We move boxes between stores and work stations in our own halls, and we repair our own machines.
We need an autonomous mobile robot with a three-level shelf, which people load by hand.

1. Volume and price: 600 a year, for no more than €20,000 each.
2. Payload: 200 kg on the deck, shelf included. Each level carries 25 kg in boxes up to 550 × 330 mm and 300 mm tall, loaded from the long sides.
3. Height: the shelf stays under 1.3 m, so that people see over it.
4. Other uses: the shelf comes off and our present top modules go on. They need four M10 threads, 406 mm apart across the robot and 570 mm along it, and 24 V at 2 A.
5. Aisles: it finds its own way without floor marks and turns round on the spot in a 1.2 m aisle.
6. Floors: at least 0.9 m/s with full load, ramps of 5%, and square door sills 20 mm high.
7. Charge: ten hours' work on one charge. It recharges unattended at our docks, which have two sprung contacts on the robot's centreline, 90 and 141 mm above the floor.
8. Surroundings: dry halls, IP20, shared with people on foot. It has to meet ISO 3691-4, with an emergency stop that a standing person can reach.
9. Mass: no more than 100 kg with its shelf and no load, which is what our workshop lift tables take.
10. Breakdown: one person can push a dead robot out of the way.
11. Repair: our fitters have ordinary hand tools. The lower sides get kicked and scraped, and what covers them has to be changed with the shelf in place. Wheels and battery are changed on site.

# The design

**What the halls ask of it**

The robot weighs 80 kg, of which the shelf is 15. With 200 kg on the deck, 65 + 200 = 265 kg rolls. Each deck point carries 200 × 9.81 / 4 = 490 N. Starting up a 5% ramp at 0.4 m/s² takes 130 N for the slope, 106 N for the start and about 39 N of rolling resistance: 275 N, or 8.6 Nm at each of two 125 mm wheels.

**Design decisions**

1. **Two drive wheels near the middle, four casters at the corners.** The axle lies 30 mm behind the middle, and the outermost corner sweeps a circle of 1,070 mm. With the axle back at the rear casters the circle would be about 1,570 mm, too much for a 1.2 m aisle.

2. **Each drive wheel shares a rocking arm with a front caster.** Six wheels on a rigid frame would let the drive wheels hang over a dip. Springs could press them down, but 275 N at a grip of 0.6 needs 458 N on the wheels, which is 58% of the empty robot's weight. A bogie shares out whatever load there is.
   - The pivot lies 200 mm ahead of the axle and 135 mm behind the caster's swivel. The caster trails by 38 mm, so the drive wheels get a third of the pivots' load going forwards and nearly half in reverse.
   - The ramp start then needs a grip of 0.4 to 0.5, depending on whether the drive torque, which presses the wheels down, is counted.
   - The arm swings 3° down and 5° up. That lifts the drive wheel 23 mm above the casters' plane, more than a sill.
   - The 20 mm pivot shaft runs through a cheek and the keel. At 870 N a side, 24.5 mm out from the cheek's middle, it bends with 27 MPa.

3. **An 18:1 gearmotor with a raised motor.** At 3,000 rpm the wheel turns at 167 rpm, which is 1.09 m/s. The motor's 0.64 Nm × 18 × 0.9 gives 10.4 Nm against the 8.6 needed.
   - A 70 mm motor on the axle line would hang 27.5 mm above the floor. A spur stage lifts it by 42 mm, so the keel's bottom runs on beneath its inner end at 50 mm.
   - A 20 mm sill asks for 380 N × 46 mm = 17.5 Nm, against a peak of 25.
   - The spring-applied brake holds 1 Nm × 18 = 18 Nm. Standing on the ramp takes 4.1.
   - The hub runs in its own 6005 bearing, 10.5 mm from the wheel's middle, so besides the torque the gearbox shaft takes only the wheel's tilt: 380 N × 10.5 mm = 4 Nm on a straight run. Side force in a turn adds to that, which is to be tested.

4. **A welded frame of 4 and 5 mm aluminium sheet.** It holds about 4.8 litres of metal: 13 kg. The same sheets in steel weigh 38 kg and take the robot to 105 kg. Steel thinned to equal stiffness would pass at about 93 kg, but a 2.8 mm wall gives an M4 screw only four turns of thread. Laser-cut sheet with locating tabs needs no casting tool, which suits the price at 600 a year.

5. **The deck load bypasses the shell.** Four posts of 19 mm hexagon bar stand on the frame and end in M10 threads, 1.5 mm proud of the deck. A load-bearing shell would need ribs and a dearer tool. This one rests on washers and lifts off once the shelf is gone.

6. **Two safety scanners at opposite corners.** One 270° scanner leaves a blind quarter, and this robot backs away from docks. Two see all round, through a slot between covers and shell, 30 mm high, with the scan plane at 190 mm. A depth camera and four ultrasonic sensors look for what lies outside that plane.

7. **Vacuum-formed ABS covers.** The price decides this: an injection mould for an 890 × 580 mm shell has only 600 pieces a year to pay for it. The front and rear covers share one forming tool. Only the small corner covers are injection moulded. The flat lower covers slide on from outside, and their screws can be reached with the shelf in place.

8. **A shelf of 30 mm aluminium profile.** A welded shelf has fewer pieces, but one bent leg scraps it; here a fitter changes one bar. Levels at 360 mm pitch leave 330 mm between rails for a 300 mm box. The plates are 4 mm laminate: taken as a strip across the 376 mm opening, 250 N bends them with 7 MPa.

9. **Stopping and charging.** Two contactors in series feed the motors, and losing either closes the brakes. The charging pads stay dead until a relay connects them. The 24 V, 40 Ah pack holds 960 Wh.
   - The stop button faces up behind the shelf's top rear rail, which has a slot in its outer face for the box's two screws. Facing rearward, the button would be pushed forward, and roughly 115 N may then lift the empty robot's rear casters.
   - A press of 200 N lies at most 118 mm behind the point where those casters touch the floor. That is 24 Nm, against some 150 Nm from the 62 kg that rest on pivots and rear casters.

**Making**

- Frame sheets: laser cut, folded, TIG welded, powder coated. The pivot holes are reamed through cheek and keel after welding, so that they line up.
- Bogie arms: 10 mm S355, laser cut. The gearbox seat is bored after boss and caster pad are welded on.
- Load posts, hubs, bearing carriers, shafts and rims: turned.
- Brackets: laser-cut and folded steel.
- Shelf bars: extruded 6063, sawn; the rails are also drilled. Feet: sawn steel angle. Plates and panels: routed.
- Bought: gearmotors, casters rated at 110 kg (about 60 kg falls on each front one), scanners, battery, controllers, computer, router, connectors.

**Cables**

- Looms are tied to floor, walls and cross beams, with slack at the bogies.
- The stop box's cable runs down a slot in a shelf post to a plug on the deck.

**Assembly**

1. Press nuts and standoffs into the sheets, weld the frame, fit grommets.
2. Fit isolator, scanners, load posts, rear caster seats and buttons.
3. Fit the pivot shafts, slide on the finished bogies, add the rear casters.
4. Fit control gear, battery and looms, then the mesh cover.
5. Fit nose and charging pads, corner covers, diffusers, shell and lower covers.
6. Build the shelf aside and set it on whole with four M10 bolts. The key reaches them through holes in the lowest rails. Then hang and wire the stop box.

**Service**

- Drive wheel: side skirt off, then six screws.
- Battery: shelf and shell off, strap and plugs off, then it lifts out between two cross beams 271 mm apart.
- Flat lower covers: screws from below, on the lift table, and four more in the front cover's face. The shelf stays in place.
- Corner covers: two screws from above, for an angled key through the scan slot.

**Check against the brief**

| Need | Verdict |
|---|---|
| €20,000 | Not costed: parts and labour at 600 a year have to be priced before release |
| 200 kg on the deck | To be tested. The shelf foot is worked at 168 MPa across its bolt hole, in S355 |
| 25 kg a level | Plate met at 7 MPa, against the 80 MPa that EN 438 asks of compact laminate; connectors to be tested |
| Boxes | Met: 376 mm wide, 330 mm high, and over 600 mm long where the stop box's cable bows in; they are lifted in over rails that stand 13 mm above the plate |
| Under 1.3 m | Met for the shelf itself: 1,184 mm, to the top of the stop button. A 300 mm box on the top level reaches 1,441 mm: the buyer has to say whether that may block the view, or else the levels must come down |
| Top modules | Met: M10 at 406 × 570 mm; 24 V, 2 A behind a 3 A fuse |
| 1.2 m aisle | Met on size: 1,070 mm, which leaves 65 mm on each side. Scanner fields that allow this turn, and finding its own way, are to be tested |
| 0.9 m/s | Met: 1.09 m/s |
| 5% ramp | Met on torque; needs a grip of up to 0.5, to be measured on the halls' ramps |
| 20 mm sill | To be tested |
| Ten hours | Missed with the electronics at full rating: at most seven hours. Real use is to be tested |
| Dock contacts | Met: pads at 90 and 141 mm; unattended docking is to be tested |
| IP20, ISO 3691-4 | IP20 missed as drawn: a 12.5 mm ball passes the 30 mm scan slot and the 38 mm vents behind it, so the electrics need screens over the vents, the wider cable holes and the frame's open top. ISO 3691-4 is to be tested |
| Emergency stop in reach | Met with the shelf from the rear, 1,184 mm up. From the front the button lies 808 mm in, behind any boxes on the top level: a second one there must be added, or the risk assessment must show that it isn't needed. Missed with the present top modules, as the brief names no button on them: a second stop box comes with each robot, and how it fits them within reach has to be worked out from their drawings |
| 100 kg | Met as drawn: 80 kg. With the larger pack to be checked: at the present 8 kg for 40 Ah, 86 Ah adds 9 kg before losses and ageing |
| Pushing a dead robot | Missed with a flat pack away from a charger; otherwise the release switch frees both brakes, and the force to push it is to be tested. Both brakes must get a hand release that works from outside without current and that the safety controller senses; its room is to be worked out |
| Repair | Met for flat covers, drive wheels and battery. Missed for casters with ordinary tools: their 36 mm hexagon is only 6 mm high, so it must grow or a thin spanner must come with the robot; reaching the corner covers' screws is to be tested |

**Weak spots**

- The forward pivot steadies the chassis when braking but takes load off the drive wheels. I estimate that on a floor with a grip of 0.6 the front casters stall at a sill below 0.7 m/s, so sills are taken at 0.8 m/s or more.
- Ten hours allows an average of 96 W. The electronics at full rating draw 4 A × 24 V = 96 W before the robot moves. With 40 W for driving it lasts at most seven hours, so the target depends on the electronics idling. The pack must grow to at least (96 + 40) × 10 / 24 = 57 Ah, plus up to 0.9 A × 10 h = 9 Ah for holding the brakes open, up to 20 Ah for a top module, losses and ageing. Built like the present 6.2 litres for 40 Ah, 86 Ah would fill 13 litres, and the gap between beams, computer, safety controller, floor and deck holds 271 × 210 × 174 mm = 10 litres, so it needs denser cells or a new layout around it.
- A forward push of roughly 115 N on the shelf, 1,085 mm up, may lift the empty robot's rear casters; this is an estimate still to be tested. The stop button is pressed down and doesn't ask for such a push, but people may lean on the shelf. What push on the shelf topples the robot is to be tested too, and may call for ballast.
- The brake-release fuse lies under shell and mesh, so changing it means taking off the shelf. Once blown, it also keeps a dead robot's brakes shut: it must move within reach, unless the hand release makes up for it.

**Not yet drawn: a stop for the top modules, free brakes, a full shift and IP20**

The model that follows has neither the second stop box, nor the brakes' hand release, nor the larger pack, nor the screens for IP20. All four hold up its release: the stop box because people could be hurt, the other three because the robot misses its brief.

design.py (build123d, millimetres) builds the pieces and their assembly, and ends with product, the parts list, where each made piece names the folder of its shop programs. Its other words: bodies: what moves as one, the first standing still; joins: how the copies of a body hold; joints: a tree, each at 0 in the pose drawn; stops: copies that meet at the end of a range; couples: gears, screws, belts and cables; rolls: how it runs on the floor; order: each copy with the way it comes from, and how far; show: about six seconds of the product at work; along: threaded on before the wire is fixed; carries: the load of its use; yearly: how many are made in a year; spec: the ratings, loads, sizes and flows of such a product; drives: what moves each axis; tools: tool points with their payload; unit: two parts of one bought reducer or screw; harnesses: wires and cables with their ends, holds and runs, cut to length. Part 1 of 4:

FILE: design.py
"""The front is toward -y, the robot's left toward +x."""
import functools
import math

from build123d import *


UP, DOWN, LEFT, RIGHT, FRONT, REAR = (0, 0, 1), (0, 0, -1), (1, 0, 0), (-1, 0, 0), (0, -1, 0), (0, 1, 0)
BOTH = (1, -1)
STANDING = (Align.CENTER, Align.CENTER, Align.MIN)
CLEAR = {3: 3.4, 4: 4.5, 5: 5.5, 6: 6.6, 8: 9, 10: 11}  # ISO 273 clearance holes
COUNTERSINK = {4: 8.96, 6: 13.44}  # ISO 10642 heads
CLINCH_HOLE, STANDOFF_HOLE, STANDOFF_L = 6.4, 4.2, 14
BEND_R = {1: 1, 2: 2, 3: 4, 4: 5, 5: 6}  # inside radius for each sheet thickness
BRACKET_T, GUARD_T, WALL_T, PLATE_T = 2, 3, 4, 5
EDGE_BREAK = 0.3  # on cut edges that a hand meets; they are drawn square

# Top shell
SKIN, DECK_SEAT = 3, 3.2
HALF_W, HALF_L, CORNER_R = 268, 423, 50
SWELL, SWELL_R, BLEND_R = 22, 65, 1100  # the shell swells over each scanner
RIM_Z, SHOULDER_Z, DECK_Z = 209, 310, 352
DECK_W, DECK_L, DECK_R = 452, 762, 14
SHELL_DRAFT, COVE_SLOPE, COVE_R, EDGE_R = 1.5, 20, 25, 6
EYE_X, EYE_Z, EYE_W, EYE_H = 39, 275, 52, 28
HATCH_X, HATCH_Y, HATCH_W, HATCH_L, HATCH_R = 80, -322, 156, 40, 6
DECK_HOLE, CUSHION_CORD = 20.5, 2.5  # an O-ring on each load post, squeezed by a sixth, steadies the shell and lets it grow with warmth
LEAD_IN_L, LEAD_IN_ANGLE = 1.2, 20  # the mouth of each hole takes the ring unsqueezed, after ISO 3601-2

# Frame
FLOOR_Z = 170
FLOOR_TOP = FLOOR_Z + PLATE_T
CORE_W, CORE_L, CORE_CUT, CORE_H, CORE_SEAM = 220, 375, 54, 125, 270
CORE_TOP = FLOOR_TOP + CORE_H
LEDGE, WALL_FLANGE = 36, 18
BEAM_YS, BEAM_W, BEAM_SCREWS = (-245, 68), 42, [(s * (CORE_W + 10), t * 12) for s in BOTH for t in BOTH]
TAB_L, TAB_PLAY = 30, 0.5
SIDE_TABS, END_TABS, KEEL_TABS = (-200, 0, 200), (-40, 40), (-320, 300)
CLEARANCE = 50  # under covers and keel; only the hub beside each drive wheel comes lower
KEEL_W, KEEL_FRONT, KEEL_REAR = 90, -390, 368
MOTOR_GAP, SKID_W, HAND_HOLE, HAND_HOLE_Y = 104, 144, (120, 70), -75
CHEEK_X, CHEEK_W, CHEEK_Z = 165, 80, 85
POST_X, POST_Y, POST_AF, POST_CONE_D, POST_TOP_D, POST_THREAD, POST_PLAY, SHELL_WASHER_T = 203, 285, 19, 16.8, 16, 24, 0.5, 3
POST_TURN = 30  # degrees: a flat of each load post faces the wall
CORNERS = [(POST_X, -POST_Y), (-POST_X, -POST_Y), (POST_X, POST_Y), (-POST_X, POST_Y)]
PAYLOAD = 200  # kg on the four load posts together
NOSE_Y, NOSE_Z, NOSE_H, NOSE_END, NOSE_W, NOSE_FLANGE, NOSE_PLAY = -405, 62, 62, -322, 170, 38, 2
NOSE_SCREWS, NOSE_PLATE_X, NOSE_PLATE_ZS = [(-340, 77), (-340, 109), (-375, 93)], 64, (77, 109)

# Lower covers, placed by their distance out from the core's wall
COVER_OUT, COVER_DEPTH, COVER_R, COVER_DRAFT, FORMING_PLAY = 45, 22, 8, 1.1, 0.5
SPACER_AF, SPACER_L = 7, 22  # M4 spacers under the ledge, on countersunk screws
BAND_TOP, BAND_BOTTOM = FLOOR_TOP + SKIN + FORMING_PLAY, FLOOR_Z - SPACER_L - SKIN - FORMING_PLAY
SKIRT = (-339, 372, 178, 80)  # scanner end, corner end, half width of the apron, radius of the wheel arches
END_COVER = (-217, 185, 103, 70)
# Each slides in between ledge and diffuser and is screwed from below, so that it comes off with shelf and shell in place
COVER_SCREW_OUT, HANGER_SCREW_OUT, DRAFTED_SEAT = 29.5, 13, 0.08
SKIRT_SPACERS, END_SPACERS = (-285, 285), (-190,)
SKIRT_STAYS, REAR_STAYS, STAY_W, HANGER_PITCH = (-140, 140), (-55, 55), 40, 22
STAY_Z = CLEARANCE + SKIN + FORMING_PLAY
CORNER_SCREWS = [(-20, 12), (12, -20)]
SHUT_OFF = 3  # degrees: a corner cover's ends lean with the steps on which its mould shuts
SIDE_LIGHT, END_LIGHT, LIGHT_Z, LIGHT_PLUG_X = 634, 324, 197, -100
DIFFUSER_T, DIFFUSER_SCREW_Z = 1.5, 219
SIDE_DIFFUSER_SCREWS, END_DIFFUSER_SCREWS = (-255, 0, 255), (-140, 140)

# Sensors, charging pads and buttons
SCANNER_BACK, SCANNER_Z, SCANNER_W, SCANNER_H, SCANNER_HEAD_R = 55, 154, 102, 152, 47  # SICK S300
SCANNER_SCREWS, SCANNER_PLUG_Z = [(x, z) for x in (-18, 18) for z in (228, 284)], 256
# A scanner is levelled by turning it about its first screw, the others in wide holes, and by two jack screws behind its bracket
JACK_SCREWS, LEVELLING_HOLE, JACK_L = [(0, z) for _, z in SCANNER_SCREWS[:2]], 8, 10
SONAR_X, SONAR_Z, SONAR_PITCH, SONAR_D, SONAR_OUT = 131, 161, 25, 16, 28
SONAR_SCREW_X, SONAR_SCREW_Z, SONAR_T, SONAR_THREAD, SONAR_HOLE_D = 17, 157, 7.5, 7, 18
CAMERA_OUT, CAMERA_SCREW_X, CAMERA_PLUG_X, CAMERA_FOOT = 31, 22.5, -45, (50, 235)
PAD_W, PAD_H, PAD_T, PAD_R, PAD_ZS, PAD_SCREW_X = 35, 26, 14, 4, (141, 90), 30  # the pads stand ahead of the screw heads beside them
BLOCK_W, BLOCK_H, BLOCK_T, BLOCK_COUNTERBORE, PAD_SUNK, PAD_BOSS_D, PAD_THREAD = 76, 90, 12, (8, 4.5), 6, 10, 11
PAD_BOSS_L, WIDE_WASHER_T = BLOCK_T - PAD_SUNK, 1.2
BLOCK_Z = sum(PAD_ZS) / 2
BUTTON_X, BUTTON_Z, BUTTON_D, FASCIA_T = 14, 195, 19, 1
ISOLATOR_Y, ISOLATOR_Z, ISOLATOR_PITCH = -300, 100, 48
APP_X, LAN_X, AERIAL_X, STOP_X = 22, 58, 95, 139
D_SCREWS = [(-9.5, 12), (9.5, -12)]  # D-size panel socket: hole 24, two M3
PANEL_SCREWS = [(25, 284), (125, 284)]

# Running gear
WHEEL_D, WHEEL_W, TRACK, AXLE_Y = 125, 32, 445, 30
AXLE_Z = WHEEL_D / 2
TRAIL, CASTER_H, CASTER_X, CASTER_Y, CASTER_TURNS = 38, 150, 203, 305, (62, 26, -55, -24)
SWIVELS = [(s * CASTER_X, y) for y in (-CASTER_Y, CASTER_Y) for s in BOTH]
# The chassis stands on the pivots and the rear casters. With 25 kg on each plate it would pitch at 3.6 m/s2;
# the locked drive wheels, which bear two fifths of the pivots' load, skid at 2.7 on a grip of 1
PIVOT_Y, PIVOT_Z, PIVOT_D = -170, 125, 20
BOGIE_DROP, BOGIE_LIFT = 3, 5  # degrees: the drive wheel goes 14 below the casters' plane and 23 above it
ARM_X, ARM_T, ARM_NOSE, ARM_LAP, ARM_HUB_R = 187, 10, -105, 30, 38
ARM_TOP = CASTER_H + ARM_T - PIVOT_Z
CASTER_PAD_W, CASTER_PAD_OUT = 90, 36  # its width, and how far it reaches outward from the swivel
BOSS_L, BOSS_D, BOSS_COLLAR_D, BUSH_D, BUSH_FLANGE, THRUST_T = 38, 36, 40, 23, 1.5, 1.5
SHAFT_D = PIVOT_D - 0.04  # f7
END_FLOAT = 0.5  # set on each frame with thrust washers of 1, 1.5 or 2 mm
SHAFT_START, SHAFT_END = KEEL_W - 2 * PLATE_T, ARM_X + BOSS_L / 2 + BUSH_FLANGE + END_FLOAT
SHAFT_L = SHAFT_END - SHAFT_START
SHAFT_THREAD, KEEPER_DEPTH, KEEPER_SLOT = 20, 3, PLATE_T + 0.2
KEEPER_X = KEEL_W + PLATE_T / 2
KEEPER_SCREWS = [(-11, -24), (11, -24)]
BUFFER_YS, BUFFER_D, BUFFER_H, BUFFER_STUD = (150, -85), 20, 5, 5  # from the pivot
STEM_D, STEM_L, STEM_AF, STEM_HEXAGON = 12, 10, 36, 6
SEAT_H, SEAT_SCREWS = FLOOR_Z - CASTER_H, [(0, -50), (-30, -50), (-30, 28)]  # outward and rearward from the swivel
# Along the axle from the gearbox's flange; flange 70: pilot 52, 4 x M5 on 62, shaft 16
GEAR_D, GEAR_L, MOTOR_L, BRAKE_L, ENCODER_L = 70, 62, 70, 26, 15
SPUR_L, MOTOR_RISE, SPUR_RATIO, PLANET_RATIO = 33, 42, 2, 9  # the spur stage lifts the motor over the keel's bottom
GEAR_PILOT, GEAR_PCD, GEAR_SHAFT, KEY_W, KEY_L, KEY_Z, KEYWAY_TO = 52, 62, 16, 5, 22, 22, 10.3
BEARING_BORE, BEARING_D, BEARING_W, BEARING_Z = 25, 47, 12, 24  # 6005
CARRIER_D, CARRIER_START, CARRIER_END, CARRIER_BORE = 76, 5, 40, 41
BORE_GROOVE, SHAFT_GROOVE = (49.5, 1.85), (23.9, 1.3)  # DIN 472 and DIN 471: diameter, width
HUB_START, HUB_SHOULDER_D, HUB_FLANGE_Z, HUB_FACE, HUB_END, HUB_FLANGE_D, HUB_PILOT = 9, 30, 41, 48, 55, 50, 25
WHEEL_PCD, WHEEL_SCREWS, RIM_D, RIM_BORE, RIM_WEB, RING_D, RING_T = 38, 6, 92, 82, 4, 54, 3
GEAR_X = ARM_X - ARM_T / 2
WHEEL_MID = TRACK / 2 - GEAR_X
RIM_WEB_Z = HUB_FACE - WHEEL_MID

# Electrics on the floor of the core
BATTERY_W, BATTERY_L, BATTERY_H, BATTERY_Y = 160, 260, 150, -85
CHOCK_SCREWS, STRAP_SCREW_X, STRAP_W, BATTERY_PLAY = [(-45, 152), (45, 152)], 108, 30, 1
FOAM_T, FOAM_GAP = 6, 4  # squeezed by a third, the foam presses the battery down with some 200 N
BOND_AT = (-54, 240)
PC_AT, ROUTER_AT, CONTROLLER_AT, SPEAKER_AT, SAFETY_AT = (153, -180), (153, 32), (0, 268), (-135, -275), (-158, -160)
PC_FEET = [(x, y) for x in (-45, 45) for y in (-65, 65)]
ADAPTER_L = 32
ROUTER_FEET = [(x, y) for x in (-45, 45) for y in (-50, 50)]
CONTROLLER_FEET = [(x, y) for x in (-34, 34) for y in (-55, 55)]
SPEAKER_FEET = [(-31, 0), (31, 0)]
FUSE_AT, FUSE_FEET, FUSE_HOLDER, FUSE_TAB_Z = (108, 298), [(0, -18), (0, 18)], (28, 14, 14), 9
BOARD_T, BOARD_HOLE, BOARD_MARGIN = 1.6, 3.2, 5
BOARD_Z = FLOOR_Z + STANDOFF_L
INTERFACE_AT, INTERFACE_SIZE = (18, -298), (130, 84)
POWER_AT, POWER_SIZE = (-165, 26), (80, 90)
POWER_RAIL_Y, POWER_RAIL_L, SAFETY_RAIL_L, RAIL_H, END_STOP_W = 142, 318, 100, 7.5, 5
RAIL_ROW = {"Charge diode": -145, "Charge relay": -127, "Charge breaker": -109, "Main breaker": -91, "Plus block": -68, "Minus block": -40,
            "Contactor": (-3.5, 41.5), "Precharge resistor": 73, "Logic breaker": 91, "Converter": 127}
DISTRIBUTOR, NARROW_UNIT = (28, 70, 44, 48), (18, 80, 45, 66)  # width, length, shoulder and height of the plus and minus blocks, and of one module
MESH_W, MESH_FRONT, MESH_REAR, MESH_H, MESH_T, MESH_APRON, MESH_GAP = 164, 92, 338, 115, 1, 32, 40
MESH_LEG, MESH_FOOT, MESH_SCREWS = (104, 240), 18, [(s * (MESH_W + 10), y) for s in BOTH for y in (118, 226)]
MESH_HOLE, MESH_PITCH, MESH_TOP_HOLES, MESH_TOP_Y, MESH_SIDE_HOLES, MESH_SIDE_Z = 8, 14, (20, 12), 248, (16, 4), 76
LEVER_WINDOW, LEVER_XS = (24, 30), [x for unit, x in RAIL_ROW.items() if unit.endswith("breaker")]
SONAR_GROMMETS = [(x, y) for y in (-354, 354) for x in (-SONAR_X, SONAR_X)]
MOTOR_GROMMETS, POWER_GROMMET, SPEED_GROMMET, KEEL_GROMMET = [(70, 262), (-70, 262)], (-65, -264), (-160, -50), (-70, 138)
SMALL_GROMMET, LARGE_GROMMET = 18, 26  # holes in floor and keel

# Shelf of 30 x 30 profile with 8 mm slots
PROFILE, SLOT_W, SLOT_LIP, SLOT_DEPTH, CORE_HOLE, POST_ROUND = 30, 8.2, 2.2, 8.5, 6.8, 26
POST_HOLLOWS, HOLLOW_ARC = (199, 245), 6  # degrees along a post's round face, a lip's thickness clear of its slots
SHELF_W, SHELF_L, SHELF_H, LEVEL_PITCH = 436, 700, 800, 360
SHELF_X, SHELF_Y = (SHELF_W - PROFILE) / 2, (SHELF_L - PROFILE) / 2
SHORT_RAIL, LONG_RAIL, BAY_H = SHELF_W - 2 * PROFILE, SHELF_L - 2 * PROFILE, LEVEL_PITCH - PROFILE
SHELF_Z = DECK_Z + 1.5  # the load posts stand proud, so that the shell carries nothing
LEVELS = [SHELF_Z + SHELF_H - PROFILE / 2 - k * LEVEL_PITCH for k in (2, 1, 0)]
PANEL_T, PANEL_SUNK, CABLE_NOTCH = 4, 7, 14
BARREL_D, BARREL_AT, BARREL_DEPTH = 11, 17, 23
FOOT_LEG, FOOT_T, FOOT_W, FOOT_SCREW_Z = 50, 6, 28, 26
FOOT_BOLT, KEY_HOLE = LONG_RAIL / 2 - POST_Y, 9  # the key reaches each deck bolt through the rail over it
BOX_W, BOX_D, BOX_H, BOX_WALL, BOX_X = 110, 60, 80, 3, -132
BOX_Z = LEVELS[2] + (PROFILE - BOX_D) / 2  # the box lies behind the top rear rail, flush with its top, so that the stop button is pressed down
BOX_SCREWS, BOX_WASHER_T = [(x, LEVELS[2] - BOX_Z) for x in (-32, 32)], 1.6
LID_SCREWS = [(x, z) for x in (-49, 49) for z in (-34, 34)]
STOP_BUTTON_X, RESUME_BUTTON_X, GLAND_AT, BOX_MID = 24, -20, (-20, -16), -35
STOP_CABLE_D, SLOT_CLIP_ZS = 5, (480, 596, 712, 842, 926, 1010)

# Nets of the made boards' headers from pin 1 onward; net, fuse and load in amps of each supply output
LIGHT_NETS = {k: ["+5V", f"LIGHT{k}", "GND"] for k in (1, 2, 3, 4)}
SONAR_NETS = {k: ["+5V", f"TRIG{k}", f"ECHO{k}", "GND"] for k in (1, 2, 3, 4)}
BUTTON_NETS = ["KEY", "GND", "+5V", "GND"]
CAN_NETS = ["CAN_H", "CAN_L", "GND"]
BRANCHES = {"J3": {"light": LIGHT_NETS[1], "sonar": SONAR_NETS[1], "button": BUTTON_NETS}, "J4": {"sonar": SONAR_NETS[2]},
            "J5": {"light": LIGHT_NETS[3], "rear light": LIGHT_NETS[4], "sonar": SONAR_NETS[3], "converter": ["REMOTE_ON", "GND"]},
            "J6": {"light": LIGHT_NETS[2], "relay": ["+24V", "RELAY"], "sonar": SONAR_NETS[4]},
            "J7": {"battery": CAN_NETS}, "J8": {"speaker": ["SPEAKER_P", "SPEAKER_N"]}}
INTERFACE_PLUGS = {ref: sum(branches.values(), []) for ref, branches in BRANCHES.items()}
POWER_OUTPUTS = {"J2": ("+24V_SAFETY", 2, 1.2), "J3": ("+24V_BOARD", 2, 0.6), "J4": ("+24V_DECK", 3, 2), "J5": ("+24V_PC", 3, 1.7), "J6": ("+24V_ROUTER", 2, 0.3),
                 "J7": ("+24V_CONTROL", 2, 0.2)}

# Mouths of the sockets in bought units: width, height (0 if round), depth
MOUTH = {"SB50": (36, 16.5, 15), "RJ45": (14, 13.5, 13), "USB-A": (16.5, 8.5, 12), "USB-C": (12.5, 7, 6.5),
         "barrel": (10, 0, 9.5), "SMA": (8.5, 0, 4), "MR60": (19.5, 8.5, 8),
         "JST PH 2": (6.2, 5, 4.5), "JST PH 3": (8.2, 5, 4.5), "JST PH 4": (10.2, 5, 4.5),
         "Micro-Fit 2x1": (7.3, 4.3, 6), "Micro-Fit 2x2": (7.3, 7.3, 6), "Micro-Fit 2x3": (10.3, 7.3, 6), "Micro-Fit 2x4": (13.3, 7.3, 6),
         "pluggable 3.81 2": (8.8, 11.4, 6), "pluggable 3.81 4": (16.4, 11.4, 6), "pluggable 3.81 6": (24, 11.4, 6),
         "pluggable 3.81 10": (39.3, 11.4, 6), "ferrule": (5.5, 0, 6)}
CONTACT_CARRIER = {"SB50": (28, 2), "RJ45": (9, 1), "USB-A": (11, 2), "barrel": (2, 2)}

# Sockets and terminals of each unit: kind, mouth, way out, way of the pin row
BREAKER_PORTS = {"1": ("ferrule", (0, -40, 22), FRONT, LEFT), "2": ("ferrule", (0, 40, 22), REAR, LEFT)}
TWIN_PORTS = {**BREAKER_PORTS, "2b": ("ferrule", (0, 40, 36), REAR, LEFT)}  # b is a second clamp on the same pole
BLOCK_PORTS = {f"{end}{2 * row + col + 1}": ("ferrule", (x, y, z), way, LEFT)
               for end, y, way in (("f", -35, FRONT), ("r", 35, REAR)) for row, z in enumerate((14, 34)) for col, x in enumerate((-7, 7))}
BUTTON_PORTS = {"contacts": ("JST PH 4", (0, 0, -28), DOWN, LEFT)}
SENSED_PORTS = {"pins": ("solder", (0, -3, -20), DOWN, LEFT), "sense": ("solder", (0, 4, -20), DOWN, LEFT)}
PORTS = {
    "Battery": {"power": ("SB50", (-25, -BATTERY_L / 2, 85), FRONT, LEFT), "can in": ("JST PH 3", (30, -BATTERY_L / 2, 70), FRONT, LEFT),
                "can out": ("JST PH 3", (-40, BATTERY_L / 2, 65), REAR, LEFT)},
    "Isolator": {"1": ("ferrule", (0, 8, -42), DOWN, LEFT), "1b": ("ferrule", (0, 20, -42), DOWN, LEFT), "2": ("ferrule", (0, -14, -42), DOWN, LEFT)},
    **dict.fromkeys(("Main breaker", "Logic breaker", "Precharge resistor"), BREAKER_PORTS),
    "Charge breaker": TWIN_PORTS,
    "Charge relay": {**TWIN_PORTS, "coil": ("JST PH 2", (0, -22, 56), FRONT, LEFT)},
    "Charge diode": {"anode": ("ferrule", (0, 40, 10), REAR, LEFT), "cathode": TWIN_PORTS["2b"]},
    "Plus block": BLOCK_PORTS, "Minus block": BLOCK_PORTS, "End stop": {},
    "Contactor": {"1": ("ferrule", (0, -38, 30), FRONT, LEFT), "2": ("ferrule", (0, 38, 30), REAR, LEFT),
                  "1b": ("ferrule", (0, -38, 16), FRONT, LEFT), "2b": ("ferrule", (0, 38, 16), REAR, LEFT),
                  "coil": ("pluggable 3.81 4", (0, -22, 64), FRONT, LEFT)},
    "Converter": {"in+": ("ferrule", (0, 42, 22), REAR, LEFT), "in-": ("ferrule", (-15, -42, 14), FRONT, LEFT),
                  "out": ("pluggable 3.81 2", (-2, -22, 46), FRONT, LEFT), "remote": ("JST PH 2", (22, -22, 46), FRONT, LEFT)},
    "Motor controller": {"+": ("ferrule", (12, -38, 28), UP, LEFT), "-": ("ferrule", (-12, -38, 28), UP, LEFT),
                         "logic": ("pluggable 3.81 2", (0, -16, 28), UP, LEFT), "release": ("ferrule", (8, 40, 28), UP, LEFT),
                         "stop": ("Micro-Fit 2x2", (0, 5, 28), UP, LEFT), "can": ("JST PH 3", (-8, 40, 28), UP, LEFT),
                         **{f"{name}{k}": (kind, (x, y, 28), UP, REAR) for k, x in ((1, 26), (2, -26))
                            for name, kind, y in (("motor", "MR60", -4), ("brake", "Micro-Fit 2x1", 17), ("encoder", "Micro-Fit 2x4", 36))}},
    "Safety controller": {"front scanner": ("pluggable 3.81 6", (34, -48, 92), FRONT, UP), "stop": ("pluggable 3.81 6", (11, -48, 70), FRONT, UP),
                          "reset": ("pluggable 3.81 4", (-11, -48, 60), FRONT, UP), "rear scanner": ("pluggable 3.81 6", (-34, 48, 92), REAR, UP),
                          "supply": ("pluggable 3.81 2", (-11, 48, 92), REAR, UP), "outputs": ("pluggable 3.81 10", (11, 48, 80), REAR, UP),
                          "lan": ("RJ45", (34, 48, 102), REAR, UP), "interlocks": ("pluggable 3.81 4", (-34, 48, 62), REAR, UP),
                          "encoder1": ("Micro-Fit 2x3", (-11, 48, 62), REAR, UP), "encoder2": ("Micro-Fit 2x3", (-11, 48, 42), REAR, UP)},
    "Computer": {"camera": ("USB-A", (-32, -58, 38), FRONT, LEFT), "board": ("USB-A", (5, -58, 16), FRONT, LEFT),
                 "scanner1": ("USB-A", (5, -58, 38), FRONT, LEFT), "scanner2": ("USB-A", (34, 58, 38), REAR, LEFT),
                 "lan": ("RJ45", (18, 58, 18), REAR, LEFT), "supply": ("barrel", (-10, 58, 38), REAR, LEFT)},
    "Router": {"computer": ("RJ45", (36, -34, 30), UP, LEFT), "deck": ("RJ45", (14, -34, 30), UP, LEFT),
               "safety": ("RJ45", (-8, -34, 30), UP, LEFT), "supply": ("barrel", (-38, -34, 30), UP, LEFT),
               "aerial": ("SMA", (35, -2, 30), UP, LEFT)},
    "Loudspeaker": {"coil": ("JST PH 2", (0, 0, 22), UP, LEFT)},
    "Release fuse": {name: ("spade 6.3", (s * FUSE_HOLDER[0] / 2, 0, FUSE_TAB_Z), (s, 0, 0), REAR) for name, s in zip("12", BOTH)},
    "Scanner": {name: ("lead", (0, SCANNER_BACK + 12, SCANNER_PLUG_Z - SCANNER_Z + z), REAR, LEFT) for name, z in (("system", 4), ("data", -4))},
    "Depth camera": {"usb": ("USB-C", (CAMERA_PLUG_X, 0, 0), DOWN, LEFT)},
    "Sonar": {"plug": ("JST PH 4", (0, SONAR_SCREW_Z - SONAR_Z, -3), DOWN, LEFT)},
    "Side light strip": {"plug": ("JST PH 3", (LIGHT_PLUG_X, 0, -7), DOWN, LEFT)},
    "End light strip": {"plug": ("JST PH 3", (LIGHT_PLUG_X, 0, -7), DOWN, LEFT)},
    "Reset button": BUTTON_PORTS, "Push button": BUTTON_PORTS,
    "Charge socket": SENSED_PORTS, "Release switch": SENSED_PORTS,
    "Stop socket": {"pins": ("solder", (0, 0, -24), DOWN, LEFT)},
    "Supply socket": {"pins": ("solder", (0, 0, -24), DOWN, LEFT)},
    "Network socket": {"inside": ("RJ45", (0, 9, -28), REAR, LEFT)},
    "Aerial socket": {"tail": ("lead", (0, 0, -14), DOWN, LEFT)},
    "Stop button": {"contacts": ("screw", (0, -7.5, -34), FRONT, LEFT)},
    "Motor stator": {"phases": ("lead", (46, 0, -GEAR_L - MOTOR_L + 12), LEFT, UP)},
    "Brake": {"coil": ("lead", (36, 0, -GEAR_L - MOTOR_L - 14), LEFT, UP)},
    "Encoder": {name: ("lead", (s * 30, 0, -GEAR_L - MOTOR_L - BRAKE_L - 7), (s, 0, 0), REAR) for name, s in (("drive", 1), ("safety", -1))},
}


def tan(degrees):
    return math.tan(math.radians(degrees))


def facing(origin, z, x=None):
    """A place at origin whose Z points along z."""
    return Location(Plane(origin, x_dir=x, z_dir=z))


def point(place, local=(0, 0, 0)):
    return [round(v, 3) for v in (place * Pos(local)).position]


def way(place, local=UP):
    return [round(v, 6) for v in (place * Pos(local)).position - place.position]


# Frames on the core's outer faces, at ground level: X along the face, -Y outward
HALF_TURNS = [Rot(0, 0, 0), Rot(0, 0, 180)]
ENDS = [turn * Pos(0, -CORE_L) for turn in HALF_TURNS]
SIDES = [turn * Rot(0, 0, 90) * Pos(0, -CORE_W) for turn in HALF_TURNS]
SCANNER_CORNERS = [turn * Pos(CORE_W - CORE_CUT / 2, CORE_CUT / 2 - CORE_L) * Rot(0, 0, 45) for turn in HALF_TURNS]
BUTTON_CORNERS = [turn * Pos(CORE_CUT / 2 - CORE_W, CORE_CUT / 2 - CORE_L) * Rot(0, 0, -45) for turn in HALF_TURNS]
COVER_CORNERS = [turn * Pos(HALF_W - CORNER_R, HALF_L - CORNER_R, FLOOR_TOP) for turn in HALF_TURNS]
STAYS = [side * Pos(x, 0) for side in SIDES for x in SKIRT_STAYS] + [ENDS[1] * Pos(x, 0) for x in REAR_STAYS]
SONARS = [end * Pos(x, 0) for end in ENDS for x in (-SONAR_X, SONAR_X)]
HANGER_HOLES = [(s * HANGER_PITCH / 2, -HANGER_SCREW_OUT) for s in BOTH]
STAY_FIXINGS, SONAR_FIXINGS = ([tuple(point(at, hole)[:2]) for at in hangers for hole in HANGER_HOLES] for hangers in (STAYS, SONARS))
STAY_SCREWS = [tuple(point(at, (0, -COVER_SCREW_OUT))[:2]) for at in STAYS]
SPACERS = [tuple(point(at, (x, -COVER_SCREW_OUT))[:2]) for faces, row in ((SIDES, SKIRT_SPACERS), (ENDS, END_SPACERS)) for at in faces for x in row]
BUFFERS = [(s * ARM_X, PIVOT_Y + y) for s in BOTH for y in BUFFER_YS]
SEAT_FIXINGS = [(s * (CASTER_X + x), CASTER_Y + y) for s in BOTH for x, y in SEAT_SCREWS]
LARGE_GROMMETS = MOTOR_GROMMETS + [POWER_GROMMET, SPEED_GROMMET]
KEEL_NUTS = NOSE_SCREWS + [(PIVOT_Y + y, PIVOT_Z + z) for y, z in KEEPER_SCREWS]
BATTERY_SCREWS = [(x, BATTERY_Y + s * y) for s in BOTH for x, y in CHOCK_SCREWS] + [(s * STRAP_SCREW_X, BATTERY_Y) for s in BOTH]
UNIT_SCREWS = [(cx + x, cy + y) for (cx, cy), feet in ((PC_AT, PC_FEET), (ROUTER_AT, ROUTER_FEET), (CONTROLLER_AT, CONTROLLER_FEET),
                                                       (SPEAKER_AT, SPEAKER_FEET), (FUSE_AT, FUSE_FEET)) for x, y in feet]


def outward(x, out, z):
    """A place in one of these frames, with Z outward and Y up."""
    return Pos(x, -out, z) * Rot(90, 0, 0)


def board_holes(size):
    return [(s * (size[0] / 2 - BOARD_MARGIN), t * (size[1] / 2 - BOARD_MARGIN)) for s in BOTH for t in BOTH]


def rail_holes(length):
    return [(s * (length / 2 - 15), 0) for s in BOTH]


STANDOFFS = [(cx + x, cy + y) for (cx, cy), size in ((INTERFACE_AT, INTERFACE_SIZE), (POWER_AT, POWER_SIZE)) for x, y in board_holes(size)]
DIN_RAILS = (((0, POWER_RAIL_Y), POWER_RAIL_L), (SAFETY_AT, SAFETY_RAIL_L))
RAIL_SCREWS = [(cx + x, cy) for (cx, cy), length in DIN_RAILS for x, _ in rail_holes(length)]
END_STOPS = [(cx + s * (length - END_STOP_W) / 2, cy) for (cx, cy), length in DIN_RAILS for s in BOTH]


# ---------------------------------------------------------------- features that many pieces share

def folded(plane, middle, thickness, radius=None):
    """The section of a sheet that is folded along its middle line."""
    with BuildSketch(plane) as section:
        with BuildLine():
            FilletPolyline(*middle, radius=(radius or BEND_R[thickness]) + thickness / 2)
        trace(line_width=thickness)
    return section.sketch


def half_section(*points):
    """The section of a round piece, from (diameter, z) points."""
    with BuildSketch(Plane.XZ) as section:
        with BuildLine():
            Polyline(*[(d / 2, z) for d, z in points], close=True)
        make_face()
    return section.sketch


def pierce(plane, points, diameter, reach=5):
    """Holes through whatever lies within reach of the plane."""
    with Locations(plane), Locations(*points):
        Cylinder(diameter / 2, 2 * reach, mode=Mode.SUBTRACT)


def drilled(diameter, depth):
    """The section of a blind hole down from z = 0, with the point of a 118 degree drill."""
    return (0, 0), (diameter, 0), (diameter, -depth), (0, -depth - diameter / 2 / tan(59))


def tapped(diameter, core, thread, depth):
    """The section of a blind tapped hole down from z = 0."""
    return (0, 0), (diameter, 0), (diameter, -thread), (core, -thread), *drilled(core, depth)[2:]


def sink(place, points):
    """Takes away a round hole of that section at a place."""
    revolve(place * half_section(*points), Axis(place), mode=Mode.SUBTRACT)


def sockets(unit):
    """Opens the mouths of a bought unit's sockets."""
    for kind, mouth, out, row in PORTS[unit].values():
        if kind in MOUTH:
            width, height, depth = MOUTH[kind]
            with Locations(facing(mouth, out, row)):
                if height:
                    Box(width, height, 2 * depth, mode=Mode.SUBTRACT)
                else:
                    Cylinder(width / 2, 2 * depth, mode=Mode.SUBTRACT)
                if kind in CONTACT_CARRIER:
                    Box(*CONTACT_CARRIER[kind], depth, align=(Align.CENTER, Align.CENTER, Align.MAX))


# ---------------------------------------------------------------- shell and covers

def shell_plan(inset):
    centre = Vector(HALF_W + SWELL - SWELL_R, SWELL_R - HALF_L - SWELL)
    run = math.sqrt((BLEND_R + SWELL_R) ** 2 - (BLEND_R + SWELL_R - SWELL) ** 2)
    wide, long, swell = HALF_W - inset, HALF_L - inset, SWELL_R - inset
    on_end = centre + (Vector(centre.X - run, -HALF_L - BLEND_R) - centre).normalized() * swell
    on_side = centre + (Vector(HALF_W + BLEND_R, centre.Y + run) - centre).normalized() * swell
    half = [(CORNER_R - HALF_W, -long), (centre.X - run, -long), on_end, on_side, (wide, centre.Y + run),
            (wide, HALF_L - CORNER_R), (HALF_W - CORNER_R, long)]
    with BuildSketch() as plan:
        with BuildLine():
            for s in BOTH:
                p = [Vector(point) * s for point in half]
                Line(p[0], p[1])
                RadiusArc(p[1], p[2], BLEND_R + inset)
                RadiusArc(p[2], p[3], -swell)
                RadiusArc(p[3], p[4], BLEND_R + inset)
                Line(p[4], p[5])
                RadiusArc(p[5], p[6], inset - CORNER_R)
        make_face()
    return plan.sketch


@functools.cache
def shell_body(inset, below=0):
    """The shell's outer body, or with an inset its room; z = 0 at the rim."""
    shoulder, rise = SHOULDER_Z - RIM_Z - inset, DECK_Z - SHOULDER_Z
    spread = (rise + inset) * tan(COVE_SLOPE) - inset / math.cos(math.radians(COVE_SLOPE))
    with BuildPart() as body:
        extrude(Pos(0, 0, -below) * shell_plan(inset - below * tan(SHELL_DRAFT)), shoulder + below, taper=SHELL_DRAFT)
        with BuildSketch(Plane.XY.offset(shoulder)):
            RectangleRounded(DECK_W + 2 * spread, DECK_L + 2 * spread, DECK_R + spread)
        extrude(amount=rise, taper=COVE_SLOPE)
        fillet(body.faces().filter_by(Plane.XY).sort_by(Axis.Z)[1].inner_wires()[0].edges(), COVE_R + inset)
        _, ledge, deck = body.faces().filter_by(Plane.XY).sort_by(Axis.Z)
        fillet(ledge.outer_wire().edges() + deck.edges(), EDGE_R - inset)
    return body.part


DECK_MOUTH = DECK_HOLE + 2 * LEAD_IN_L * tan(LEAD_IN_ANGLE)


def make_top_shell():
    with BuildPart() as shell:
        add(shell_body(0))
        add(shell_body(SKIN, 10), mode=Mode.SUBTRACT)
        with BuildSketch(Plane.XZ.offset(HALF_L)):
            with Locations(*[(s * EYE_X, EYE_Z - RIM_Z) for s in BOTH]):
                SlotOverall(EYE_W, EYE_H)
        extrude(amount=10, both=True, mode=Mode.SUBTRACT)
        with BuildSketch(Plane.XY.offset(DECK_Z - RIM_Z)):
            with Locations(*CORNERS):
                Circle(DECK_HOLE / 2)
            with Locations((HATCH_X, HATCH_Y)):
                RectangleRounded(HATCH_W, HATCH_L, HATCH_R)
        extrude(amount=-SKIN, mode=Mode.SUBTRACT)
        with Locations((0, 0, DECK_Z - RIM_Z - LEAD_IN_L)), Locations(*CORNERS):
            Cone(DECK_HOLE / 2, DECK_MOUTH / 2, LEAD_IN_L, align=STANDING, mode=Mode.SUBTRACT)
    return shell.part


@functools.cache
def cover_body(sizes, inset, below=0, past=0):
    """A lower cover's outer body, or its room: face at z = 0, y the height over the ground."""
    start, end, apron, arch = sizes
    start, end, edge = start - past, end + past, inset - below * tan(COVER_DRAFT)
    with BuildPart() as body:
        with BuildSketch(Plane.XY.offset(-COVER_DEPTH - below)) as outline:
            Polygon((start, BAND_TOP - edge), (start, BAND_BOTTOM + edge), (edge - apron, BAND_BOTTOM + edge), (edge - apron, CLEARANCE + edge),
                    (apron - edge, CLEARANCE + edge), (apron - edge, BAND_BOTTOM + edge), (end, BAND_BOTTOM + edge), (end, BAND_TOP - edge), align=None)
            fillet(outline.vertices().group_by(Axis.Y)[1].sort_by(Axis.X)[1:3], arch + edge)
            fillet(outline.vertices().group_by(Axis.Y)[0], COVER_R + 2 - edge)
        extrude(amount=COVER_DEPTH + below - inset)
        draft(body.faces().filter_by(Plane.XY, reverse=True).sort_by(Axis.X)[1:-1], Plane.XY.offset(-COVER_DEPTH - below), COVER_DRAFT)
        fillet(body.faces().sort_by(Axis.Z)[-1].edges().sort_by(Axis.X)[1:-1], COVER_R - inset)
    return body.part


def cover_skin(sizes, spacers, stays=()):
    with BuildPart() as cover:
        add(cover_body(sizes, 0, 0, 10))
        add(cover_body(sizes, SKIN, 5, 20), mode=Mode.SUBTRACT)
        split(bisect_by=Plane.YZ.offset(sizes[0]), keep=Keep.TOP)
        split(bisect_by=Plane.YZ.offset(sizes[1]), keep=Keep.BOTTOM)
        for height, row in ((BAND_BOTTOM, spacers), (CLEARANCE, stays)):
            if row:
                pierce(Plane.XZ.offset(-height), [(x, COVER_SCREW_OUT - COVER_OUT) for x in row], CLEAR[5])
    return cover.part


SONAR_HOLES = [(s * SONAR_X + t * SONAR_PITCH / 2, SONAR_Z) for s in BOTH for t in BOTH]
PAD_SCREWS = [(s * PAD_SCREW_X, z) for z in PAD_ZS for s in BOTH]
BLOCK_SCREWS = [(s * PAD_SCREW_X, BLOCK_Z) for s in BOTH]


def make_side_skirt():
    return cover_skin(SKIRT, SKIRT_SPACERS, SKIRT_STAYS)


def make_front_cover():
    with BuildPart() as cover:
        add(cover_skin(END_COVER, END_SPACERS))
        pierce(Plane.XY, SONAR_HOLES, SONAR_HOLE_D)
        pierce(Plane.XY, PAD_SCREWS, CLEAR[4])
        with BuildSketch():
            with Locations(*[(0, z) for z in PAD_ZS]):
                RectangleRounded(PAD_W + 1, PAD_H + 1, PAD_R + 0.5)
        extrude(amount=-SKIN, mode=Mode.SUBTRACT)
    return cover.part


def make_rear_cover():  # off the front cover's tool
    with BuildPart() as cover:
        add(cover_skin(END_COVER, END_SPACERS, REAR_STAYS))
        pierce(Plane.XY, SONAR_HOLES, SONAR_HOLE_D)
    return cover.part


def corner_section(inset):
    """The filled section of a corner cover about its axis; z = 0 on the floor plate."""
    radius, low = CORE_W + COVER_OUT - HALF_W + CORNER_R - inset, BAND_BOTTOM - FLOOR_TOP
    with BuildSketch(Plane.XZ) as section:
        Polygon((0, low), (radius + 0.3, low), (radius - 0.3, SKIN - inset), (0, SKIN - inset), align=None)
        fillet(section.vertices().group_by(Axis.Y)[-1].sort_by(Axis.X)[-1], COVER_R - inset)
    return section.sketch


CORNER_TONGUE = [(24, 24), (-54, 24), (-54, 11), (11, -54), (24, -54)]
CORNER_ENDS = [Plane((0, 0, 0), z_dir=(x, y, tan(SHUT_OFF))) for x, y in ((1, 0), (0, 1))]


def make_corner_cover():
    with BuildPart() as cover:
        revolve(corner_section(0), Axis.Z, 90)
        revolve(corner_section(SKIN), Axis.Z, 90, mode=Mode.SUBTRACT)
        for end in CORNER_ENDS:
            split(bisect_by=end, keep=Keep.TOP)
        with BuildSketch():
            Polygon(*CORNER_TONGUE, align=None)
            with Locations(*CORNER_SCREWS):
                Circle(CLEAR[4] / 2, mode=Mode.SUBTRACT)
        extrude(amount=SKIN)
    return cover.part


def diffuser_section():
    wall, foot = -DIFFUSER_T / 2, BAND_TOP + FORMING_PLAY - LIGHT_Z
    return folded(Plane.YZ, [(wall, 28), (wall, 16), (-5, 12), (-5, -15), (-35.5, -15), (-35.5, foot)], DIFFUSER_T, 1)


def diffuser(length, screws):
    with BuildPart() as strip:
        extrude(diffuser_section(), length / 2, both=True)
        pierce(Plane.XZ, [(x, DIFFUSER_SCREW_Z - LIGHT_Z) for x in screws], CLEAR[3])
    return strip.part


def make_side_diffuser():
    return diffuser(SIDE_LIGHT, SIDE_DIFFUSER_SCREWS)


def make_end_diffuser():
    return diffuser(END_LIGHT, END_DIFFUSER_SCREWS)


# ---------------------------------------------------------------- frame: aluminium sheet, located by tabs and TIG welded

def make_floor():
    wide, long = CORE_W + LEDGE, CORE_L + LEDGE
    half = [(CORE_W - CORE_CUT, -long), (CORE_W - CORE_CUT, -CORE_L), (CORE_W, CORE_CUT - CORE_L), (wide, CORE_CUT - CORE_L), (wide, long)]
    corner_screws = [tuple(point(at, hole)[:2]) for at in COVER_CORNERS for hole in CORNER_SCREWS]
    holes = [(CLEAR[8], SEAT_FIXINGS), (CLINCH_HOLE, BATTERY_SCREWS + [BOND_AT]), (STANDOFF_HOLE, STANDOFFS),
             (SMALL_GROMMET, SONAR_GROMMETS), (LARGE_GROMMET, LARGE_GROMMETS), (BUFFER_STUD, BUFFERS),
             (4, UNIT_SCREWS + RAIL_SCREWS + MESH_SCREWS + STAY_FIXINGS + SONAR_FIXINGS + corner_screws)]
    with BuildPart() as floor:
        with BuildSketch() as plan:
            Polygon(*half, *[(-x, -y) for x, y in half], align=None)
            fillet([v for v in plan.vertices() if v.X * v.Y > 0], CORNER_R - 12)
            with Locations(*[at * Pos(x, WALL_T / 2) for faces, row in ((SIDES, SIDE_TABS), (ENDS, END_TABS)) for at in faces for x in row]):
                Rectangle(TAB_L + TAB_PLAY, WALL_T + TAB_PLAY, mode=Mode.SUBTRACT)
            with Locations(*[(s * (x - PLATE_T / 2), y) for s in BOTH for x, row in ((KEEL_W, KEEL_TABS), (CHEEK_X, [PIVOT_Y])) for y in row]):
                Rectangle(PLATE_T + TAB_PLAY, TAB_L + TAB_PLAY, mode=Mode.SUBTRACT)
            with Locations(SPEAKER_AT), GridLocations(11, 11, 3, 3):
                Circle(3.5, mode=Mode.SUBTRACT)
            for diameter, points in holes:
                with Locations(*points):
                    Circle(diameter / 2, mode=Mode.SUBTRACT)
        extrude(amount=PLATE_T)
        with Locations((0, 0, PLATE_T)), Locations(*SPACERS):
            CounterSinkHole(CLEAR[4] / 2, COUNTERSINK[4] / 2, counter_sink_angle=90)
        with Locations(Rot(180, 0, 0)), Locations(*CORNERS):
            CounterSinkHole(CLEAR[6] / 2, COUNTERSINK[6] / 2, counter_sink_angle=90)
    return floor.part


def make_keel():
    x, z = KEEL_W - PLATE_T / 2, CLEARANCE + PLATE_T / 2
    with BuildPart() as keel:
        extrude(folded(Plane.XZ.offset(-KEEL_FRONT), [(-x, FLOOR_Z), (-x, z), (x, z), (x, FLOOR_Z)], PLATE_T), KEEL_REAR - KEEL_FRONT, REAR)
        with Locations(*[(s * x, y, FLOOR_Z) for s in BOTH for y in KEEL_TABS]):
            Box(PLATE_T, TAB_L, PLATE_T - 1, align=STANDING)
        with BuildSketch():
            with Locations(*[(s * KEEL_W, AXLE_Y) for s in BOTH]):  # the bottom runs on under the motors as their skid
                RectangleRounded(2 * KEEL_W - SKID_W, MOTOR_GAP, PLATE_T)
            with Locations((0, HAND_HOLE_Y)):
                RectangleRounded(*HAND_HOLE, 20)
        extrude(amount=FLOOR_Z, mode=Mode.SUBTRACT)
        pierce(Plane.YZ, [(PIVOT_Y, PIVOT_Z)], PIVOT_D, KEEL_W)
        pierce(Plane.YZ, KEEL_NUTS, CLINCH_HOLE, KEEL_W)
        with BuildSketch(Plane.YZ.offset(-KEEL_W)):
            with Locations(KEEL_GROMMET):
                Circle(LARGE_GROMMET / 2)
            with Locations((ISOLATOR_Y, ISOLATOR_Z)):
                RectangleRounded(21, 31, 2)
                with GridLocations(0, ISOLATOR_PITCH, 1, 2):
                    Circle(CLEAR[4] / 2)
        extrude(amount=PLATE_T, mode=Mode.SUBTRACT)
    return keel.part


def make_cheek():  # carries the pivot shaft beside the bogie
    x, y = CHEEK_X - KEEL_W - PLATE_T / 2, (CHEEK_W - PLATE_T) / 2
    with BuildPart() as cheek:
        extrude(folded(Plane.XY.offset(CHEEK_Z - PIVOT_Z), [(0, -y), (x, -y), (x, y), (0, y)], PLATE_T), FLOOR_Z - CHEEK_Z, UP)
        with Locations((x, 0, FLOOR_Z - PIVOT_Z)):
            Box(PLATE_T, TAB_L, PLATE_T - 1, align=STANDING)
        pierce(Plane.YZ.offset(x), [(0, 0)], PIVOT_D)
        pierce(Plane.YZ.offset(x), KEEPER_SCREWS, 12)  # for the driver
    return cheek.part


def make_end_wall():
    x, y, cut = CORE_W - WALL_T / 2, CORE_L - WALL_T / 2, CORE_CUT - WALL_T / 2 * (1 - tan(22.5))
    path = [(-x, -CORE_SEAM), (-x, cut - y), (cut - x, -y), (x - cut, -y), (x, cut - y), (x, -CORE_SEAM)]
    face, scanner, buttons = (Plane(at[0] * outward(0, 0, -FLOOR_TOP)) for at in (ENDS, SCANNER_CORNERS, BUTTON_CORNERS))
    with BuildPart() as wall:
        extrude(folded(Plane.XY, path, WALL_T), CORE_H, UP)
        with Locations(*[(tab, -y, 1 - PLATE_T) for tab in END_TABS]):
            Box(TAB_L, WALL_T, PLATE_T - 1, align=STANDING)
        pierce(face, [(LIGHT_PLUG_X, LIGHT_Z)], 14)
        pierce(face, [(CAMERA_PLUG_X, EYE_Z)], 26)
        pierce(face, [(s * CAMERA_FOOT[0], CAMERA_FOOT[1]) for s in BOTH], 4)
        pierce(face, [(spot, DIFFUSER_SCREW_Z) for spot in END_DIFFUSER_SCREWS], 3)
        pierce(face, PANEL_SCREWS, CLEAR[5])
        pierce(scanner, SCANNER_SCREWS[:1], CLEAR[5])
        pierce(scanner, SCANNER_SCREWS[1:], LEVELLING_HOLE)
        pierce(scanner, JACK_SCREWS, 5)
        pierce(scanner, [(0, SCANNER_PLUG_Z)], 24)
        pierce(buttons, [(s * BUTTON_X, BUTTON_Z) for s in BOTH], BUTTON_D + 0.4)
    return wall.part


def make_side_wall():
    top = CORE_H - WALL_T / 2
    with BuildPart() as wall:
        extrude(folded(Plane.YZ, [(WALL_T / 2, 1 - PLATE_T), (WALL_T / 2, top), (-WALL_FLANGE, top)], WALL_T), CORE_SEAM, both=True)
        with BuildSketch(Plane.XZ):
            Rectangle(2 * CORE_SEAM, PLATE_T, align=(Align.CENTER, Align.MAX))
            with Locations(*[(tab, 0) for tab in SIDE_TABS]):
                Rectangle(TAB_L, 2 * PLATE_T, mode=Mode.SUBTRACT)
            with Locations((0, 76)), GridLocations(130, 0, 4, 1):  # vents to the room under the shell, which is open along its rim
                RectangleRounded(96, 38, 12)
            with Locations((LIGHT_PLUG_X, LIGHT_Z - FLOOR_TOP)):
                Circle(7)
        extrude(amount=-WALL_T, mode=Mode.SUBTRACT)
        pierce(Plane.XZ, [(x, DIFFUSER_SCREW_Z - FLOOR_TOP) for x in SIDE_DIFFUSER_SCREWS], 3)
        pierce(Plane.XY.offset(top), [(s * at + dy, CORE_W - x) for s in BOTH for at in BEAM_YS for x, dy in BEAM_SCREWS[:2]], 4)
    return wall.part


def make_cross_beam():  # ties the side walls and carries the looms across
    with BuildPart() as beam:
        with BuildSketch():
            RectangleRounded(2 * CORE_W + 2 * WALL_FLANGE, BEAM_W, 4)
            with Locations(*BEAM_SCREWS):
                Circle(CLEAR[4] / 2, mode=Mode.SUBTRACT)
        extrude(amount=PLATE_T)
    return beam.part


def make_corner_plate():  # steadies a load post and takes its deck bolt's torque; welded on over a mandrel that stands in the floor's hole
    x, y, lap = CORE_W - POST_X, CORE_L - CORE_CUT - POST_Y, 26
    with BuildPart() as plate:
        with BuildSketch() as plan:
            Polygon((x, -x), (x, y), (x - lap, y + lap), (-x, y + 2 * (lap - x)), (-x, -x), align=None)
            fillet(plan.vertices(), BEND_R[WALL_T])
            RegularPolygon((POST_AF + POST_PLAY) / 2, 6, major_radius=False, rotation=POST_TURN, mode=Mode.SUBTRACT)
        extrude(amount=PLATE_T / 2, both=True)
    return plate.part


POST_H, POST_SHOULDER = SHELF_Z - FLOOR_TOP, DECK_Z - DECK_SEAT - SHELL_WASHER_T - FLOOR_TOP
POST_D = POST_AF + 3  # over the hexagon's corners
POST_PROFILE = [(POST_TOP_D, POST_H), (POST_CONE_D, POST_SHOULDER), (POST_D, POST_SHOULDER), (POST_D, 2), (POST_D - 4, 0)]
M10_HOLE, M6_HOLE = (10, 8.5, POST_THREAD, POST_THREAD + 5), (6, 5, 18, 22)


def make_load_post():  # M10 deck mount of hexagon bar, with a spigot and shoulder for the shell's washer
    with BuildPart() as post:
        with BuildSketch():
            RegularPolygon(POST_AF / 2, 6, major_radius=False)
        extrude(amount=POST_H)
        revolve(half_section((0, POST_H), *POST_PROFILE, (0, 0)), Axis.Z, mode=Mode.INTERSECT)
        sink(Pos(0, 0, POST_H), tapped(*M10_HOLE))
        sink(Rot(180, 0, 0), tapped(*M6_HOLE))
    return post.part


def make_caster_seat():  # a blow of 355 Nm from a sill pulls each front screw with 2.3 kN
    with BuildPart() as seat:
        with BuildSketch() as outline:
            Polygon((20, -64), (20, 9), (-13, 42), (-44, 42), (-44, -64), align=None)
            fillet(outline.vertices(), 12)
            Circle(STEM_D / 2, mode=Mode.SUBTRACT)
            with Locations(*SEAT_SCREWS):
                Circle(8 / 2, mode=Mode.SUBTRACT)
        extrude(amount=SEAT_H / 2, both=True)
    return seat.part


NOSE_MID = NOSE_Z + NOSE_H / 2
NOSE_PLATE_SCREWS = [(s * NOSE_PLATE_X, z) for s in BOTH for z in NOSE_PLATE_ZS]


def make_nose_bracket():
    """An angle on each side of the keel; x = 0 on the keel's face, y = 0 behind the nose plate."""
    middle, back = WALL_T / 2, NOSE_Y + WALL_T
    with BuildPart() as bracket:
        extrude(folded(Plane.XY, [(-NOSE_FLANGE, middle), (middle, middle), (middle, NOSE_END - back)], WALL_T), NOSE_H / 2, both=True)
        fillet(bracket.edges().filter_by(Axis.X).group_by(Axis.Y)[-1], 20)
        pierce(Plane.XZ, [(NOSE_PLATE_X - KEEL_W, z - NOSE_MID) for z in NOSE_PLATE_ZS], 5)
        pierce(Plane.YZ, [(y - back, z - NOSE_MID) for y, z in NOSE_SCREWS], CLEAR[5])
    return bracket.part


def make_nose_plate():  # takes the push of the dock; its slots take up the keel's width
    with BuildPart() as plate:
        with BuildSketch():
            with Locations((0, NOSE_MID)):
                RectangleRounded(NOSE_W, NOSE_H, 6)
            with Locations((0, BLOCK_Z)):
                RectangleRounded(BLOCK_W + 14, BLOCK_H + 14, 6)
                RectangleRounded(46, BLOCK_H - 8, 6, mode=Mode.SUBTRACT)
            with Locations(*BLOCK_SCREWS):
                Circle(4 / 2, mode=Mode.SUBTRACT)
            with Locations(*NOSE_PLATE_SCREWS):
                SlotCenterToCenter(2 * NOSE_PLAY, CLEAR[5], mode=Mode.SUBTRACT)
        extrude(amount=WALL_T)
    return plate.part

PAD_ROW = [(0, z - BLOCK_Z) for z in PAD_ZS]
BLOCK_HOLES, BLOCK_FIXINGS = ([(x, z - BLOCK_Z) for x, z in row] for row in (PAD_SCREWS, BLOCK_SCREWS))
PAD_POCKET = (PAD_W + 0.4, PAD_H + 0.4, PAD_R)
M5_HOLE = (5, 4.2, PAD_THREAD, PAD_THREAD + 1.5)


def make_pad_block():  # insulates the pads, and the cover's four screws, which end in it
    with BuildPart() as block:
        Box(BLOCK_W, BLOCK_H, BLOCK_T, align=STANDING)
        with BuildSketch(Plane.XY.offset(BLOCK_T)):
            with Locations(*PAD_ROW):
                RectangleRounded(*PAD_POCKET)
        extrude(amount=-PAD_SUNK, mode=Mode.SUBTRACT)
        pierce(Plane.XY, PAD_ROW, PAD_BOSS_D + 0.5, BLOCK_T)
        pierce(Plane.XY, BLOCK_HOLES, 4, BLOCK_T)
        pierce(Plane.XY, BLOCK_FIXINGS, CLEAR[4], BLOCK_T)
        pierce(Plane.XY.offset(BLOCK_T), BLOCK_FIXINGS, *BLOCK_COUNTERBORE)
    return block.part


def make_charging_pad():
    with BuildPart() as pad:
        with BuildSketch():
            RectangleRounded(PAD_W, PAD_H, PAD_R)
        extrude(amount=PAD_T)
        with Locations((0, 0, -PAD_BOSS_L)):  # reaches through the block, so that the lug is clamped on metal
            Cylinder(PAD_BOSS_D / 2, PAD_BOSS_L, align=STANDING)
        sink(Pos(0, 0, -PAD_BOSS_L) * Rot(180, 0, 0), tapped(*M5_HOLE))
    return pad.part


def make_cover_stay():  # two bear a push of 200 N on a cover's lower edge
    top, low = FLOOR_Z - STAY_Z - WALL_T / 2, WALL_T / 2
    with BuildPart() as stay:
        extrude(folded(Plane.YZ, [(-22, top), (6, top), (6, low), (-LEDGE, low)], WALL_T), STAY_W / 2, both=True)
        pierce(Plane.XY.offset(top), HANGER_HOLES, CLEAR[4])
        pierce(Plane.XY, HANGER_HOLES, 8)  # for the driver
        pierce(Plane.XY, [(0, -COVER_SCREW_OUT)], 4)
    return stay.part


def make_sonar_holder():
    y, z, screw = BRACKET_T / 2 - SONAR_OUT, -BRACKET_T / 2, SONAR_SCREW_Z - FLOOR_Z
    with BuildPart() as holder:
        extrude(folded(Plane.YZ, [(-6, z), (y, z), (y, screw - 6)], BRACKET_T), SONAR_SCREW_X + 6, both=True)
        pierce(Plane.XY, HANGER_HOLES, CLEAR[4])
        pierce(Plane.XZ.offset(-y), [(s * SONAR_SCREW_X, screw) for s in BOTH], CLEAR[3])
        with Locations((0, y, screw - 2)):
            Box(16, 2 * BRACKET_T, 13, mode=Mode.SUBTRACT)
    return holder.part


def make_scanner_bracket():
    """The back plate of a scanner, folded forward into the guard under its head."""
    y, z, disc = -GUARD_T / 2, -1 - GUARD_T / 2, -GUARD_T - SCANNER_BACK - 6
    with BuildPart() as bracket:
        extrude(folded(Plane.YZ, [(y, CORE_TOP - SCANNER_Z - 6), (y, z), (disc, z)], GUARD_T), 30, both=True)
        with Locations((0, disc, z)):
            Cylinder(SCANNER_HEAD_R + 1, GUARD_T)
        pierce(Plane.XZ, [(x, at - SCANNER_Z) for x, at in SCANNER_SCREWS], CLEAR[5])
        pierce(Plane.XZ, [(0, SCANNER_PLUG_Z - SCANNER_Z)], 24)
    return bracket.part


def make_camera_bracket():
    back, face, step = -BRACKET_T / 2, BRACKET_T / 2 - CAMERA_OUT, -26
    with BuildPart() as bracket:
        extrude(folded(Plane.YZ, [(back, -47), (back, step), (face, step), (face, 20)], BRACKET_T), 74, both=True)
        pierce(Plane.XZ, [(s * CAMERA_FOOT[0], CAMERA_FOOT[1] - EYE_Z) for s in BOTH], CLEAR[4])
        pierce(Plane.XZ.offset(CAMERA_OUT), [(s * CAMERA_SCREW_X, 0) for s in BOTH], CLEAR[3])
        pierce(Plane.XZ.offset(CAMERA_OUT), [(CAMERA_PLUG_X, 0)], 18)
    return bracket.part


def make_button_fascia():
    with BuildPart() as fascia:
        with BuildSketch():
            RectangleRounded(70, 32, 2)
            with GridLocations(2 * BUTTON_X, 0, 2, 1):
                Circle(BUTTON_D / 2 + 0.2, mode=Mode.SUBTRACT)
        extrude(amount=FASCIA_T)
    return fascia.part


def make_socket_panel():
    """Holds the deck sockets under the shell's hatch; the origin is on its top, under the middle of the hatch."""
    y, z, top = WALL_T - CORE_L - HATCH_Y + GUARD_T / 2, -GUARD_T / 2, DECK_Z - DECK_SEAT
    row = [(x - HATCH_X, 0) for x in (APP_X, LAN_X, STOP_X)]
    with BuildPart() as panel:
        extrude(folded(Plane.YZ, [(y, -75), (y, z), (HATCH_L / 2 + 5, z)], GUARD_T), HATCH_W / 2 + 4, both=True)
        with Locations((HATCH_W / 2, y, -60)):  # passes the corner plate
            Box(32, 2 * GUARD_T, 50, mode=Mode.SUBTRACT)
        pierce(Plane.XY, row, 24)
        pierce(Plane.XY, [(x + dx, dy) for x, _ in row for dx, dy in D_SCREWS], 3)
        pierce(Plane.XY, [(AERIAL_X - HATCH_X, 0)], 6.5)
        pierce(Plane.XZ.offset(-y), [(x - HATCH_X, at - top) for x, at in PANEL_SCREWS], CLINCH_HOLE)
    return panel.part


def make_battery_chock():  # one stands at each end of the battery
    y, low = BATTERY_L / 2 + BATTERY_PLAY + WALL_T / 2, WALL_T / 2
    with BuildPart() as chock:
        extrude(folded(Plane.YZ, [(y, 20), (y, low), (y + 27, low)], WALL_T), 55, both=True)
        pierce(Plane.XY, CHOCK_SCREWS, CLEAR[5])
    return chock.part


def make_battery_strap():
    x, low = (BATTERY_W + WALL_T) / 2 + BATTERY_PLAY, WALL_T / 2
    top, end = BATTERY_H + FOAM_GAP + low, STRAP_SCREW_X + 9
    with BuildPart() as strap:
        extrude(folded(Plane.XZ, [(-end, low), (-x, low), (-x, top), (x, top), (x, low), (end, low)], WALL_T), STRAP_W / 2, both=True)
        pierce(Plane.XY, [(s * STRAP_SCREW_X, 0) for s in BOTH], CLEAR[5])
    return strap.part
